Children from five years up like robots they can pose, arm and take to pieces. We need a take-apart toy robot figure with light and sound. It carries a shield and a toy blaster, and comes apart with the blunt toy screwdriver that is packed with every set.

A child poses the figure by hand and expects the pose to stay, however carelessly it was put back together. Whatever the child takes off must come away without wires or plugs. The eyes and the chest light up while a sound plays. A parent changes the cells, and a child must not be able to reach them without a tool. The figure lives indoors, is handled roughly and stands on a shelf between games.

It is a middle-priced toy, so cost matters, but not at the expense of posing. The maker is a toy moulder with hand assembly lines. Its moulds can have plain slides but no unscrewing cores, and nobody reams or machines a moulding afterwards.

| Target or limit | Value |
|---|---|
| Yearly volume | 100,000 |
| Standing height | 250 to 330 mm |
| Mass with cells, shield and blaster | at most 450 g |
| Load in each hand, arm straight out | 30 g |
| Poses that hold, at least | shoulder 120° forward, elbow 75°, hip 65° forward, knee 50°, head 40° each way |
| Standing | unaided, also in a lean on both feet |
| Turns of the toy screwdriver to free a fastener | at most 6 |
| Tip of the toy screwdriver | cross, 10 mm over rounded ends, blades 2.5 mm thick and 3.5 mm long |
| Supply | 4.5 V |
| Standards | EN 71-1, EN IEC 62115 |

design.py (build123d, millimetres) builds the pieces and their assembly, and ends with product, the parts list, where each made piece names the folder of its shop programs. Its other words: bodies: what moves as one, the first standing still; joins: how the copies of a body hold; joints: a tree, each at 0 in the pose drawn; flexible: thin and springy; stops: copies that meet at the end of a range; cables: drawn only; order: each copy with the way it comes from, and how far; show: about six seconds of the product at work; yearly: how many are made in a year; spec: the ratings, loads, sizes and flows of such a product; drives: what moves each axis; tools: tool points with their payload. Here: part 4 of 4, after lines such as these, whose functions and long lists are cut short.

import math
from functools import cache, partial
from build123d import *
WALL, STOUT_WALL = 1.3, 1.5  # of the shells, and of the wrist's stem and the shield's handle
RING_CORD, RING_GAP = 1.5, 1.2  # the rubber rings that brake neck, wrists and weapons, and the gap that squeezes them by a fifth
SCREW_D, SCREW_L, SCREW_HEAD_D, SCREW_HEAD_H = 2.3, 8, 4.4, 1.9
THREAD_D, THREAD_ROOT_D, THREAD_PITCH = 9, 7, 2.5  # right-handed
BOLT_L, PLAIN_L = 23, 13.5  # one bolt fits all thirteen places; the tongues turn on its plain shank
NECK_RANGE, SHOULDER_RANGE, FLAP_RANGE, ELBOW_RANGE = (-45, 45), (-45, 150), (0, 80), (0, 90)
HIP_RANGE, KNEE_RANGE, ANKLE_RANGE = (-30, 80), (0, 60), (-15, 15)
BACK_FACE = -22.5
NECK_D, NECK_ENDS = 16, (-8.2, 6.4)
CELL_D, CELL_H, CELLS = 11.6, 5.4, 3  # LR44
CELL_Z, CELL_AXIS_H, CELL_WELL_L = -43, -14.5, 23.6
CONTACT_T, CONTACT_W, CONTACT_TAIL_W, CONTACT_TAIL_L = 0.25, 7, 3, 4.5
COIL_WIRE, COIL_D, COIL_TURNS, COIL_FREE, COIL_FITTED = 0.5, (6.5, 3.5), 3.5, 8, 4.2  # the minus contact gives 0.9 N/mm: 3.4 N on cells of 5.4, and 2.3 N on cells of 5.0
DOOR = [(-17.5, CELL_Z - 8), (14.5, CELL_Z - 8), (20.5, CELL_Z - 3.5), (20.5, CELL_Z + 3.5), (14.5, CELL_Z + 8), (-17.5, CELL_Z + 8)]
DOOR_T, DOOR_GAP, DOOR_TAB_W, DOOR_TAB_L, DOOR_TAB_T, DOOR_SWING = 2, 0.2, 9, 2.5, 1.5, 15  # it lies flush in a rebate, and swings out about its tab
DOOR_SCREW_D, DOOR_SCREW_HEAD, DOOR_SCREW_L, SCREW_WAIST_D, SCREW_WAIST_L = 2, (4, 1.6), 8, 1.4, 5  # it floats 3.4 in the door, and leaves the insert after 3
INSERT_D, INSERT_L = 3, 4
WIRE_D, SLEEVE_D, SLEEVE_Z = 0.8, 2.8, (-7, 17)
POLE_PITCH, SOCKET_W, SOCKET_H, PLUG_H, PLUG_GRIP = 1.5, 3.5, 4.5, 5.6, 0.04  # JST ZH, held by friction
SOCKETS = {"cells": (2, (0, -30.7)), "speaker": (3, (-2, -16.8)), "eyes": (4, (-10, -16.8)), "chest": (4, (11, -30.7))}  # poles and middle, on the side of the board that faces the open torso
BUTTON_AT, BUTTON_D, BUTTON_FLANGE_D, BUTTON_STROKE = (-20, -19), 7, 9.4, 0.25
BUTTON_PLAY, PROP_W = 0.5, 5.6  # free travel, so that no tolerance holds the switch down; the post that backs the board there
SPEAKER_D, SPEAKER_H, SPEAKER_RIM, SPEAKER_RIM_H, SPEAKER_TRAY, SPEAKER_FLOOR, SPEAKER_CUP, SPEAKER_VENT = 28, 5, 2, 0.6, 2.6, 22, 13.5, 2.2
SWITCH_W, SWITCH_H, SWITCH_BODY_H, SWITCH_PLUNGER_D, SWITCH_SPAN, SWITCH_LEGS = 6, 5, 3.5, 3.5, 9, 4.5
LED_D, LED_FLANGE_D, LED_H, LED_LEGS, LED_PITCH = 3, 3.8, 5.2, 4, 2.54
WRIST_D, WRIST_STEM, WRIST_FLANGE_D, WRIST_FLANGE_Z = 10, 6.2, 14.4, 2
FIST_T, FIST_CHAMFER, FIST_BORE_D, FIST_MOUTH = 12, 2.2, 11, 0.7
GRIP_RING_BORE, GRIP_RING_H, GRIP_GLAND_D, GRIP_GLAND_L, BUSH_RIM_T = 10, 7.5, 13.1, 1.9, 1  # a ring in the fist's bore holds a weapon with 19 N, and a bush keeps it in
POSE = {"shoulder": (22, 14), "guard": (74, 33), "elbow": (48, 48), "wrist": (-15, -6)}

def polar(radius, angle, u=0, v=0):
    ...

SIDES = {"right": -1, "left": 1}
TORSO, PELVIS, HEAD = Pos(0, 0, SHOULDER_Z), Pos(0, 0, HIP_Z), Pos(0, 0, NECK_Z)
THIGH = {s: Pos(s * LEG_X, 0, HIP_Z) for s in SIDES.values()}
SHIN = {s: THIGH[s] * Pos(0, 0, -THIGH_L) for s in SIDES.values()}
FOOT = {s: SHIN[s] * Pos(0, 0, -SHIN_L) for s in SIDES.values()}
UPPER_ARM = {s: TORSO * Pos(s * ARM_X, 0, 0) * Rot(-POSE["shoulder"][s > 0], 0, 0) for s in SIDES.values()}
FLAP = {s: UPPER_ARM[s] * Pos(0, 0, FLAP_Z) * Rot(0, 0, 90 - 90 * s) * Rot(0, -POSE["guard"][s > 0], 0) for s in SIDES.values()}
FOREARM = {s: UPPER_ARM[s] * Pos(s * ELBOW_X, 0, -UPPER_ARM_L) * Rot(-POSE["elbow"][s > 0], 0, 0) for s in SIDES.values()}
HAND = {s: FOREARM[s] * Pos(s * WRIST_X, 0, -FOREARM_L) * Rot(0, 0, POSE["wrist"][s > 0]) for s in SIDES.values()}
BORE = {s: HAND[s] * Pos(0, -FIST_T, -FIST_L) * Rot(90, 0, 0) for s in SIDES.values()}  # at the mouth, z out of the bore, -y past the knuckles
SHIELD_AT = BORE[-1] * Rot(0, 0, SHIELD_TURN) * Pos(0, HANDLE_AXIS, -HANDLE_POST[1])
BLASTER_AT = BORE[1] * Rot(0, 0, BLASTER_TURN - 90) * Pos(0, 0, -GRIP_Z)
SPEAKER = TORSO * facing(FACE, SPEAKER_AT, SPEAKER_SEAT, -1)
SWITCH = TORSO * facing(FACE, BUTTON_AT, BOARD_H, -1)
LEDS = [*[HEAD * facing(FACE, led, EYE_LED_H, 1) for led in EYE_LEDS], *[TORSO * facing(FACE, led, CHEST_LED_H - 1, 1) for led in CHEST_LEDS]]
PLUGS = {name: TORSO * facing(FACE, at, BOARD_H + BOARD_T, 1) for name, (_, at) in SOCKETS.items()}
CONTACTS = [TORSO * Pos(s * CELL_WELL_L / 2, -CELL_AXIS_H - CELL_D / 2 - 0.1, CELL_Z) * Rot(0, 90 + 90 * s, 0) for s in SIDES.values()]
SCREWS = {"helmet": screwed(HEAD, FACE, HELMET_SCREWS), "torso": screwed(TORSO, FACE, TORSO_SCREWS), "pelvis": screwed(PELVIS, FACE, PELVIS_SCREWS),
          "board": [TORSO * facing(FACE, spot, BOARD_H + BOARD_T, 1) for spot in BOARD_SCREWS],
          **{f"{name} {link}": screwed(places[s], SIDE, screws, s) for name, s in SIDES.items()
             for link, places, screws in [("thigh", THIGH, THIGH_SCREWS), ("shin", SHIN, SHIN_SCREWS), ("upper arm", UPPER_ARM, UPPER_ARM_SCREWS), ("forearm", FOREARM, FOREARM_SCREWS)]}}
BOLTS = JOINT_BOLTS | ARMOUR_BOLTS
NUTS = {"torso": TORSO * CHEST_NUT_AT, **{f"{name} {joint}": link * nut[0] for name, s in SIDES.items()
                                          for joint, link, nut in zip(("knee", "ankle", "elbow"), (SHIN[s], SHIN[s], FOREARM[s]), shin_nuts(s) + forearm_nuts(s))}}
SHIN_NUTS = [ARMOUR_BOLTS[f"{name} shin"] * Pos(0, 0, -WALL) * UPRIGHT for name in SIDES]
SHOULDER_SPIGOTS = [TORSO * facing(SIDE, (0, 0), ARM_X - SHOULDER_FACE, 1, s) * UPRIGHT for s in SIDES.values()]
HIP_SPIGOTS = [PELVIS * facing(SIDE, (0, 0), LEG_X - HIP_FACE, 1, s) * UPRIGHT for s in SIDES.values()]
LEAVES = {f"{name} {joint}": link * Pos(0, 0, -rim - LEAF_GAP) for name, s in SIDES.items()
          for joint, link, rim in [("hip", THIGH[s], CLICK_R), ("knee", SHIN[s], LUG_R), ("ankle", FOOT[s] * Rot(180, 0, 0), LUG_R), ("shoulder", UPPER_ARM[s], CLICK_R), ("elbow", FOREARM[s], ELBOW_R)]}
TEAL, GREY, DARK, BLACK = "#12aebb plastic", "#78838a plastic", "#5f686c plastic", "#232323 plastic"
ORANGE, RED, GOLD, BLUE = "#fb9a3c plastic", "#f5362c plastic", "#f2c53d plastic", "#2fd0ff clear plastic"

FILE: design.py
def shells(link):
    return [f"{side} {link} {half}" for side in ("Right", "Left") for half in ("outer", "inner")]


def moulded(finish, *names, material="ABS"):
    return {name: {"folder": name.lower().replace(" ", "_"), "material": material, "finish": finish} for name in names}


def point(place, *at):
    return [round(v, 3) for v in (place * Pos(*at)).position]


def way(place, *along):
    return [round(v, 5) for v in (place * Pos(*along)).position - place.position]


def screws_of(*groups):
    owners = [group for group, places in SCREWS.items() for _ in places]
    return [f"Screw-{k + 1}" for k, group in enumerate(owners) if group in groups]


def bolt_of(joint):
    return f"Joint bolt-{list(BOLTS).index(joint) + 1}"


def leaf_of(joint):
    return f"Click spring-{list(LEAVES).index(joint) + 1}"


def split_part(name, k):
    return [f"{name} {half}-{k}" for half in ("front", "back")]


def nut_of(joint):
    return split_part("Nut", list(NUTS).index(joint) + 1)


def halves(name, link):
    return [f"{name.capitalize()} {link} {half}-1" for half in ("outer", "inner")]


def put(copies, along=None, travel=40):
    return {"put": [copies] if isinstance(copies, str) else list(copies), **({"from": along, "travel": travel} if along else {})}


def bolted(joint):
    return {**put(bolt_of(joint), way(BOLTS[joint], 0, 0, 1), BOLT_L + 15), "lead": THREAD_PITCH, "at": point(BOLTS[joint], 0, 0, 0)}


def nutted(joint):
    """Steps that push both halves of a nut into their pocket."""
    return [put(half, way(NUTS[joint], 0, 0, -1)) for half in nut_of(joint)]


def paired(name, k, place):
    """A spigot or a shin's nut, with its halves cemented together."""
    front, back = split_part(name, k)
    return {"group": f"{name.lower()} {k}", "steps": [put(front), put(back, way(place, 0, 1, 0))]}


def hinge(name, on, moves, place, axis, limits, holds_by, drawn=0, **more):
    """limits count from the upright figure, and drawn is where the joint stands."""
    return {"name": name, "type": "hinge", "on": on, "moves": moves, "at": point(place, 0, 0, 0), "axis": way(place, *axis), "holds_by": holds_by,
            **({"range": [limit - drawn for limit in limits]} if limits else {}), **more}


def closed(name, link, place, *inside):
    """Steps that close a limb's shells round what lies in it, and screw them from the inner side."""
    outer, inner = halves(name, link)
    inward = way(place, -SIDES[name], 0, 0)
    return [put(outer), *[put(copy, inward) for copy in inside], put(inner, inward), put(screws_of(f"{name} {link}"), inward)]


FRONT, BACK, UP, DOWN = [0, -1, 0], [0, 1, 0], [0, 0, 1], [0, 0, -1]
SPEAKER_UNIT = [f"Speaker {part}-1" for part in ("basket", "cone", "gasket", "terminals")]
CONNECTORS = {"cells": ("Cell", 1), "speaker": ("Speaker", 1), "eyes": ("Light", 1), "chest": ("Light", 2)}
socket_of, plug_of = ({lead: f"{kind} {part}-{k}" for lead, (kind, k) in CONNECTORS.items()} for part in ("socket", "plug"))
TRAPPED = {"Shoulder spigot": SHOULDER_SPIGOTS, "Hip spigot": HIP_SPIGOTS, "Shin nut": SHIN_NUTS}
bodies = {"torso": ["Torso front-1"], "head": ["Helmet front-1", "Helmet back-1", "Eye lens-1", "Neck-1", "Neck ring-1", "Wire sleeve-1", "LED-1", "LED-2", *screws_of("helmet")],
          "button": ["Button-1", "Switch plunger-1"], "shield": ["Shield-1", "Shield handle-1"], "blaster": ["Blaster right-1", "Blaster left-1"]}
joints = [hinge("neck", "torso", "head", HEAD, (0, 0, 1), NECK_RANGE, ["Neck ring-1", "Torso front-1"]),
          {"name": "button", "type": "slide", "on": "torso", "moves": "button", "at": point(SWITCH, 0, 0, SWITCH_H), "axis": FRONT,
           "range": [-BUTTON_PLAY, BUTTON_STROKE]}]  # below 0 only the button moves, and the plunger stays in its switch
stops = [{"joint": "neck", "at": limit, "between": ["Neck-1", "Torso back-1"]} for limit in NECK_RANGE]
stops += [{"joint": "button", "at": -BUTTON_PLAY, "between": ["Button-1", "Torso back-1"]}, {"joint": "button", "at": BUTTON_STROKE, "between": ["Switch plunger-1", "Switch body-1"]}]
joins = [["Eye lens-1", "Helmet front-1", "glue"], ["Wire sleeve-1", "Eye lens-1", "glue"], *[[f"LED-{k}", "Eye lens-1", "glue"] for k in (1, 2)], *[[f"LED-{k}", "Torso front-1", "glue"] for k in (3, 4)],
         ["Right chest lens-1", "Chest plate-1", "glue"], ["Left chest lens-1", "Chest plate-1", "glue"], ["Speaker gasket-1", "Torso back-1", "glue"],
         ["Switch body-1", "Sound board-1", "solder"], ["Shield-1", "Shield handle-1", "glue"], ["Blaster right-1", "Blaster left-1", "glue"],
         *[[contact, "Torso back-1", "glue"] for contact in ("Cell contact-1", "Cell spring-1")], *[[half, "Torso front-1", "glue"] for half in nut_of("torso")],
         *[[*split_part(name, k), "glue"] for name in TRAPPED for k in (1, 2)]]  # mouldings take solvent cement, and electric parts hot melt
joins += [["Door insert-1", "Torso back-1", "press"], ["Door washer-1", "Door screw-1", "press"], *[[socket_of[lead], "Sound board-1", "solder"] for lead in SOCKETS], *[[plug_of[lead], socket_of[lead], "press"] for lead in SOCKETS]]
order = [{"group": "head", "steps": [put("Helmet front-1"), put("Eye lens-1", BACK), put(["LED-1", "LED-2"], BACK), put("Neck-1", BACK), put("Wire sleeve-1", DOWN), put("Helmet back-1", BACK),
                                     put(screws_of("helmet"), BACK), put("Neck ring-1", DOWN)]},
         {"group": "board", "steps": [put("Sound board-1"), put(["Switch body-1", "Switch plunger-1"], BACK), put(socket_of.values(), FRONT)]},
         {"group": "torso front", "steps": [put("Torso front-1"), *nutted("torso"), put(["LED-3", "LED-4"], BACK)]},
         {"group": "chest", "steps": [put("Chest plate-1"), put(["Right chest lens-1", "Left chest lens-1"], BACK)]},
         {"group": "shield", "steps": [put("Shield-1"), put("Shield handle-1", way(SHIELD_AT, 0, 1, 0))]},
         {"group": "blaster", "steps": [put("Blaster right-1"), put("Blaster left-1", way(BLASTER_AT, 0, 1, 0))]},
         *[paired(name, k, place) for name, places in TRAPPED.items() for k, place in enumerate(places, 1)],
         put("Torso back-1"), put("Door insert-1", BACK), put(["Cell contact-1", "Cell spring-1"], BACK), put(SPEAKER_UNIT, FRONT), put("Button-1", FRONT), put("@board", FRONT), put(screws_of("board"), FRONT),
         put("@shoulder spigot 1", FRONT), put("@shoulder spigot 2", FRONT), put("@head", FRONT, 60), put(plug_of.values(), FRONT), put("@torso front", FRONT, 60), put(screws_of("torso"), BACK),
         put("Pelvis back-1", BACK, 60), put("@hip spigot 1", FRONT), put("@hip spigot 2", FRONT), put("Pelvis front-1", FRONT, 60), put(screws_of("pelvis"), BACK),
         put("@chest", FRONT, 60), bolted("torso")]

for name, s in SIDES.items():
    k, out, fist, bracer = 1 + (s > 0), [s, 0, 0], f"{name.capitalize()} fist-1", f"{name.capitalize()} forearm guard-1"
    thigh, shin, upper_arm, forearm = (halves(name, link) for link in ("thigh", "shin", "upper arm", "forearm"))
    notched = {"hip": split_part("Hip spigot", k), "knee": thigh, "ankle": [f"Foot-{k}"], "shoulder": split_part("Shoulder spigot", k), "elbow": upper_arm}
    leaf = {joint: leaf_of(f"{name} {joint}") for joint in notched}
    click = {joint: [leaf[joint], copies[0]] for joint, copies in notched.items()}
    bodies |= {f"{name} thigh": [*thigh, *screws_of(f"{name} thigh"), leaf["hip"]],
               f"{name} shin": [*shin, *screws_of(f"{name} shin"), leaf["knee"], leaf["ankle"], *nut_of(f"{name} knee"), *nut_of(f"{name} ankle"), *split_part("Shin nut", k), f"Ankle cap-{k}", f"Shin guard-{k}"],
               f"{name} foot": [f"Foot-{k}", f"Sole-{k}"], f"{name} upper arm": [*upper_arm, *screws_of(f"{name} upper arm"), leaf["shoulder"]], f"{name} guard": [f"Shoulder guard-{k}"],
               f"{name} forearm": [*forearm, *screws_of(f"{name} forearm"), leaf["elbow"], *nut_of(f"{name} elbow"), bracer], f"{name} hand": [fist, f"Wrist ring-{k}", f"Grip ring-{k}", f"Fist bush-{k}"]}
    limb = [hinge(f"{name} hip", "torso", f"{name} thigh", THIGH[s], (-1, 0, 0), HIP_RANGE, click["hip"], lifted=True),
            hinge(f"{name} knee", f"{name} thigh", f"{name} shin", SHIN[s], (1, 0, 0), KNEE_RANGE, click["knee"], lifted=True),
            hinge(f"{name} ankle", f"{name} shin", f"{name} foot", FOOT[s], (-1, 0, 0), ANKLE_RANGE, click["ankle"], lifted=True),
            hinge(f"{name} shoulder", "torso", f"{name} upper arm", UPPER_ARM[s], (-1, 0, 0), SHOULDER_RANGE, click["shoulder"], POSE["shoulder"][s > 0]),
            hinge(f"{name} guard", f"{name} upper arm", f"{name} guard", FLAP[s], (0, -1, 0), FLAP_RANGE, [f"Shoulder guard-{k}", upper_arm[0]], POSE["guard"][s > 0]),
            hinge(f"{name} elbow", f"{name} upper arm", f"{name} forearm", FOREARM[s], (-1, 0, 0), ELBOW_RANGE, click["elbow"], POSE["elbow"][s > 0])]
    meet = {"hip": [[thigh[1], half] for half in notched["hip"][::s]], "shoulder": [[upper_arm[1], half] for half in notched["shoulder"][::s]],
            "knee": [[thigh[0], shin[0]]] * 2, "ankle": [[f"Foot-{k}", shin[0]]] * 2, "elbow": [[upper_arm[0], forearm[0]]] * 2,
            "guard": [[half, f"Shoulder guard-{k}"] for half in upper_arm]}  # raised, the guard's tongue comes down on the inner half
    stops += [{"joint": joint["name"], "at": limit, "between": copies} for joint in limb for limit, copies in zip(joint["range"], meet[joint["name"].split()[1]])]
    reach_out = {f"{name} shoulder": 90 - POSE["shoulder"][s > 0], f"{name} elbow": -POSE["elbow"][s > 0]}
    joints += [*limb, hinge(f"{name} wrist", f"{name} forearm", f"{name} hand", HAND[s], (0, 0, 1), None, [f"Wrist ring-{k}", forearm[0]], after=reach_out)]
    joins += [[f"Sole-{k}", f"Foot-{k}", "glue"], [f"Ankle cap-{k}", shin[1], "glue"], [f"Fist bush-{k}", fist, "glue"], [f"Shoulder guard-{k}", upper_arm[0], "snap"],
              *[[half, shell, "glue"] for joint, shell in [("knee", shin[1]), ("ankle", shin[1]), ("elbow", forearm[1])] for half in nut_of(f"{name} {joint}")]]
    order += [{"group": f"{name} thigh", "steps": closed(name, "thigh", THIGH[s], leaf["hip"])},
              {"group": f"{name} shin", "steps": [*closed(name, "shin", SHIN[s], f"@shin nut {k}", [leaf["knee"], leaf["ankle"]]), *nutted(f"{name} knee"), *nutted(f"{name} ankle"), put(f"Ankle cap-{k}", [-s, 0, 0])]},
              {"group": f"{name} foot", "steps": [put(f"Foot-{k}"), put(f"Sole-{k}", DOWN)]},
              {"group": f"{name} upper arm", "steps": closed(name, "upper arm", UPPER_ARM[s], leaf["shoulder"])},
              {"group": f"{name} hand", "steps": [put(fist), *[put(f"{part}-{k}", way(BORE[s], 0, 0, -1)) for part in ("Grip ring", "Fist bush")], put(f"Wrist ring-{k}", way(HAND[s], 0, 0, 1))]},
              {"group": f"{name} forearm", "steps": [*closed(name, "forearm", FOREARM[s], leaf["elbow"], f"@{name} hand"), *nutted(f"{name} elbow")]},
              put(f"@{name} thigh", out), bolted(f"{name} hip"), put(f"@{name} shin", DOWN), bolted(f"{name} knee"),
              put(f"@{name} foot", DOWN), bolted(f"{name} ankle"), put(f"Shin guard-{k}", FRONT), bolted(f"{name} shin"),
              put(f"@{name} upper arm", out), bolted(f"{name} shoulder"), put(f"@{name} forearm", way(FOREARM[s], 0, 0, -1)),
              put(bracer, out), bolted(f"{name} elbow"), put(f"Shoulder guard-{k}", way(FLAP[s], 1, 0, 0))]

# Every orange bolt is screwed home; so many turns take it off its thread, and it pulls right out for taking the figure apart
FREE_TURNS = math.ceil((BOLT_L - PLAIN_L) / THREAD_PITCH) + 1
CARRIERS = {"hip": "torso", "shoulder": "torso", "knee": "{} shin", "ankle": "{} shin", "elbow": "{} forearm"}
for name, place in BOLTS.items():
    carrier = CARRIERS.get(name.split()[-1], name).format(name.split()[0])
    bodies[f"{name} bolt"] = [bolt_of(name)]
    joints += [{"name": f"{name} bolt", "type": "screw", "on": carrier, "moves": f"{name} bolt", "at": point(place, 0, 0, 0), "axis": way(place, 0, 0, 1), "pitch": THREAD_PITCH,
                "range": [0, 360 * FREE_TURNS], "comes_out": True}]
    if name.endswith("shoulder"):  # the guard is raised to reach it
        joints[-1]["after"] = {name.replace("shoulder", "guard"): FLAP_RANGE[1] - POSE["guard"][name.startswith("left")]}

for weapon, name, peg in [("shield", "right", "Shield handle-1"), ("blaster", "left", "Blaster right-1")]:
    bore = BORE[SIDES[name]]
    joints += [{"name": weapon, "type": "slide", "on": f"{name} hand", "moves": weapon, "at": point(bore, 0, 0, 0), "axis": way(bore, 0, 0, 1), "range": [0, 30], "loose": True,
                "holds_by": [f"Grip ring-{1 + (name == 'left')}", peg]}]
    order += [put(f"@{weapon}", way(bore, 0, 0, 1))]
order += [*[put(f"Cell-{k + 1}", BACK) for k in range(CELLS)], put("Door washer-1", BACK),
          {"put": ["Battery door-1"], "turn": {"at": point(TORSO, DOOR[0][0], -BACK_FACE - WALL, CELL_Z), "axis": UP, "angle": DOOR_SWING}, "path": [[*polar(DOOR_TAB_L + 1, DOOR_SWING), 0], [0, 30, 0]]},
          put("Door screw-1", BACK)]


def pole(lead, k):
    """Where a wire leaves its plug."""
    return ["torso", point(PLUGS[lead], (k - (SOCKETS[lead][0] - 1) / 2) * POLE_PITCH, 0, PLUG_H), FRONT]


def via(x, y, z, along):
    return ["torso", point(TORSO, x, y, z), along]


def led_leg(k, s):
    return point(LEDS[k], s * LED_PITCH / 2, 0, -LED_LEGS)


cables = []
for s, colour in [(-1, "red"), (1, "black")]:
    tail, tag = point(CONTACTS[s > 0], CONTACT_T / 2, -CONTACT_TAIL_L, 0), point(SPEAKER, -s * SPEAKER_CUP * 0.1, -(SPEAKER_FLOOR + SPEAKER_CUP) / 4, -SPEAKER_TRAY - 1.5)
    runs = [[pole("cells", s > 0), via(s * 4, -3.5, CELL_Z + 6, [s, 0, -1]), ["torso", tail, BACK]],
            [pole("speaker", 1 + s), via(s * 1.5 - 2.5, -1, -12.5, UP), via(s * 1.5 - 2.5, 7, -9, BACK), via(s * 1.5 - 1, 12, -14.5, DOWN), ["torso", tag, [0, 1, -0.6]]]]
    for k, side in enumerate(SIDES.values()):
        number, lane = 3 * k if s < 0 else 1 + k, side * WIRE_D / 2  # the anodes are on the outer poles
        runs += [[pole("chest", number), via(4 + 1.5 * number, -5, -41, DOWN), via(lane + 2, -9 + s, -50, [-0.5, -1, 0]), via(lane, -15 + s, -38, UP), via(lane, s * WIRE_D / 2 - 20, -24.5, UP),
                  via(side * 14, -11 + s, -16.5, [side, 0.6, 0]), ["torso", led_leg(2 + k, s * side), FRONT]],  # with a loop, so that the halves can be laid side by side
                 [pole("eyes", number), via(1.5 * number - 12, -6, -11, UP), via(lane - 5, s * WIRE_D / 2 - 4, -3, [1, 0.5, 1]), ["torso", point(HEAD, lane, s * WIRE_D / 2, NECK_ENDS[0]), UP],
                  ["head", point(HEAD, lane, s * WIRE_D / 2, SLEEVE_Z[1]), UP], ["head", point(HEAD, side * (5 + s), 7 + s, 23), [side, 1, 0]], ["head", led_leg(k, s * side), FRONT]]]
    cables += [{"d": WIRE_D, "finish": f"{colour} plastic", "through": run} for run in runs]

SPEAKER_NAME, SWITCH_NAME = "small loudspeaker 28 x 5, 100 ohm, 0.2 W", "tactile switch 6 x 6 x 5, surface mount, 1.6 N"
product = {
    "name": "Take-apart robot figure",
    "yearly": 100000,
    "pieces": {
        **moulded(TEAL, "Helmet front", "Helmet back", "Chest plate", "Shoulder guard", "Right forearm guard", "Left forearm guard", "Shin guard", "Foot", "Sole"),
        **moulded(GREY, "Torso front", "Torso back", "Pelvis front", "Pelvis back", "Neck", "Button", "Battery door"),
        **moulded(GREY, *[f"{name} {half}" for name in ("Nut", *TRAPPED) for half in ("front", "back")]),
        **moulded(GREY, *shells("shin"), "Ankle cap", "Right fist", "Left fist", "Fist bush"),
        **moulded(BLACK, *shells("thigh")),
        **moulded(DARK, *shells("upper arm"), *shells("forearm")),
        **moulded(ORANGE, "Joint bolt"),
        **moulded(RED, "Shield", "Blaster right", "Blaster left"),
        **moulded(GOLD, "Shield handle"),
        **moulded(BLUE, "Eye lens", "Right chest lens", "Left chest lens", material="PC"),
        "Click spring": {"folder": "click_spring", "material": "acetal (POM)", "finish": "black plastic", "flexible": True},
        "Cell contact": {"folder": "cell_contact", "material": "phosphor bronze", "finish": "nickel", "flexible": True},
        "Sound board": {"folder": "sound_board", "material": "FR4", "finish": "green"},
        "Screw": {"bought": f"TAPPING {SCREW_D}x{SCREW_L}"},
        "Door screw": {"bought": f"captive screw M{DOOR_SCREW_D} x {DOOR_SCREW_L}, pan head, waisted shank", "material": "zinc steel", "finish": "zinc steel", "grams": 0.25,
                       "threads": [{"male": True, "d": DOOR_SCREW_D, "pitch": 0.4, "from": [0, 0, -SCREW_WAIST_L], "to": [0, 0, -DOOR_SCREW_L]}]},
        "Door washer": {"bought": f"retaining washer for a captive screw M{DOOR_SCREW_D}, polyamide", "material": "pa6", "finish": "white plastic", "grams": 0.005, "flexible": True},
        "Door insert": {"bought": f"INSERT M{DOOR_SCREW_D}x{INSERT_L}"},
        "Cell spring": {"bought": f"battery contact with conical spring and solder tag, wire {COIL_WIRE}, {COIL_TURNS} turns, free length {COIL_FREE}", "material": "nickel-plated steel", "finish": "nickel", "grams": 0.26, "flexible": True},
        **{f"{kind} {part}": {"bought": f"JST ZH {sold_as}, {SOCKETS[lead][0]} poles, 1 A", "material": "pa6", "finish": "white plastic", "grams": 0.03 * SOCKETS[lead][0]}
           for lead, (kind, _) in CONNECTORS.items() for part, sold_as in [("socket", "board socket"), ("plug", "crimp plug")]},
        "Neck ring": {"bought": f"ORING {NECK_D}x{RING_CORD}"},  # greased; the other rings run dry
        "Grip ring": {"bought": f"ORING {GRIP_RING_BORE}x{RING_CORD}"},
        "Wrist ring": {"bought": f"ORING {WRIST_D}x{RING_CORD}"},
        "Wire sleeve": {"bought": f"heat-shrink sleeve, shrunk to {SLEEVE_D} x {SLEEVE_Z[1] - SLEEVE_Z[0]}", "material": "polyolefin", "finish": "black rubber", "grams": 0.06, "flexible": True},
        "LED": {"bought": "LED 3", "finish": "#2fd0ff clear plastic"},
        "Cell": {"bought": "alkaline button cell LR44, 1.5 V, 0.13 Ah", "material": "nickel-plated steel", "finish": "nickel", "grams": 2},
        "Switch body": {"bought": SWITCH_NAME, "material": "pa6", "finish": "black plastic", "grams": 0.25},
        "Switch plunger": {"bought": SWITCH_NAME, "material": "pom", "finish": "grey plastic", "grams": 0.034},
        "Speaker basket": {"bought": SPEAKER_NAME, "material": "zinc steel", "finish": "zinc steel", "grams": 5.2},
        "Speaker cone": {"bought": SPEAKER_NAME, "material": "paper or polyester film", "finish": "black", "grams": 0.16, "flexible": True},
        "Speaker gasket": {"bought": SPEAKER_NAME, "material": "grey board", "finish": "grey", "grams": 0.08},
        "Speaker terminals": {"bought": SPEAKER_NAME, "material": "epoxy board with solder pads", "finish": "green", "grams": 0.03},
    },
    "bodies": bodies,
    "joins": joins,
    "joints": joints,
    "stops": stops,
    "order": order,
    "drives": [],  # every axis is posed by hand: click springs hold shoulders, elbows, hips, knees and ankles, rings brake neck and wrists, and the guards' jaws grip their pegs
    "tools": [{"on": f"{name.capitalize()} fist-1", "at": point(BORE[s], 0, 0, -FIST_T), "payload_kg": 0.03} for name, s in SIDES.items()],
    # One rail: 4.5 V from three LR44 cells (16 ohm with the fuse), 0.025 A on average and 0.055 A at the peaks, which C2 supplies; by two wires to J1, and through the resettable fuse F1 and the reverse guard Q2.
    # In a sound it stands at 4.1 V on new cells, and at 3.6 V on cells of 1.3 V. The switch on the board wakes the voice chip, which sleeps after each sound.
    # The chip's bridge drives the 100 ohm speaker by J2, with 65 mW. Q1 switches the four LEDs, 3.8 mA each on new cells and 2.4 mA on those: the eyes by J3 and through the neck, the chest by J4. There are no motors.
    "cables": cables,
    "show": [{"move": {"button": BUTTON_STROKE}, "light": True, "seconds": 0.4},
             {"move": {"button": 0, "neck": 25, "left shoulder": 72, "left elbow": -36, "left guard": 30}, "light": True, "seconds": 1.2},
             {"move": {"neck": -25, "right shoulder": 36, "right elbow": 12, "right wrist": 25, "right guard": -35, "left wrist": 30}, "light": True, "seconds": 1.2},
             {"move": {"neck": 0, "left hip": 54, "left knee": 60, "left ankle": 12, "left wrist": -10}, "light": True, "seconds": 1},
             {"move": {"left hip": 0, "left knee": 0, "left ankle": 0}, "light": True, "seconds": 0.6},
             {"move": {"right hip": 54, "right knee": 60, "right ankle": 12}, "light": True, "seconds": 0.8},
             {"move": {joint["name"]: 0 for joint in joints}, "seconds": 1}],
    "spec": {"grams": 350, "volts": 4.5},
}
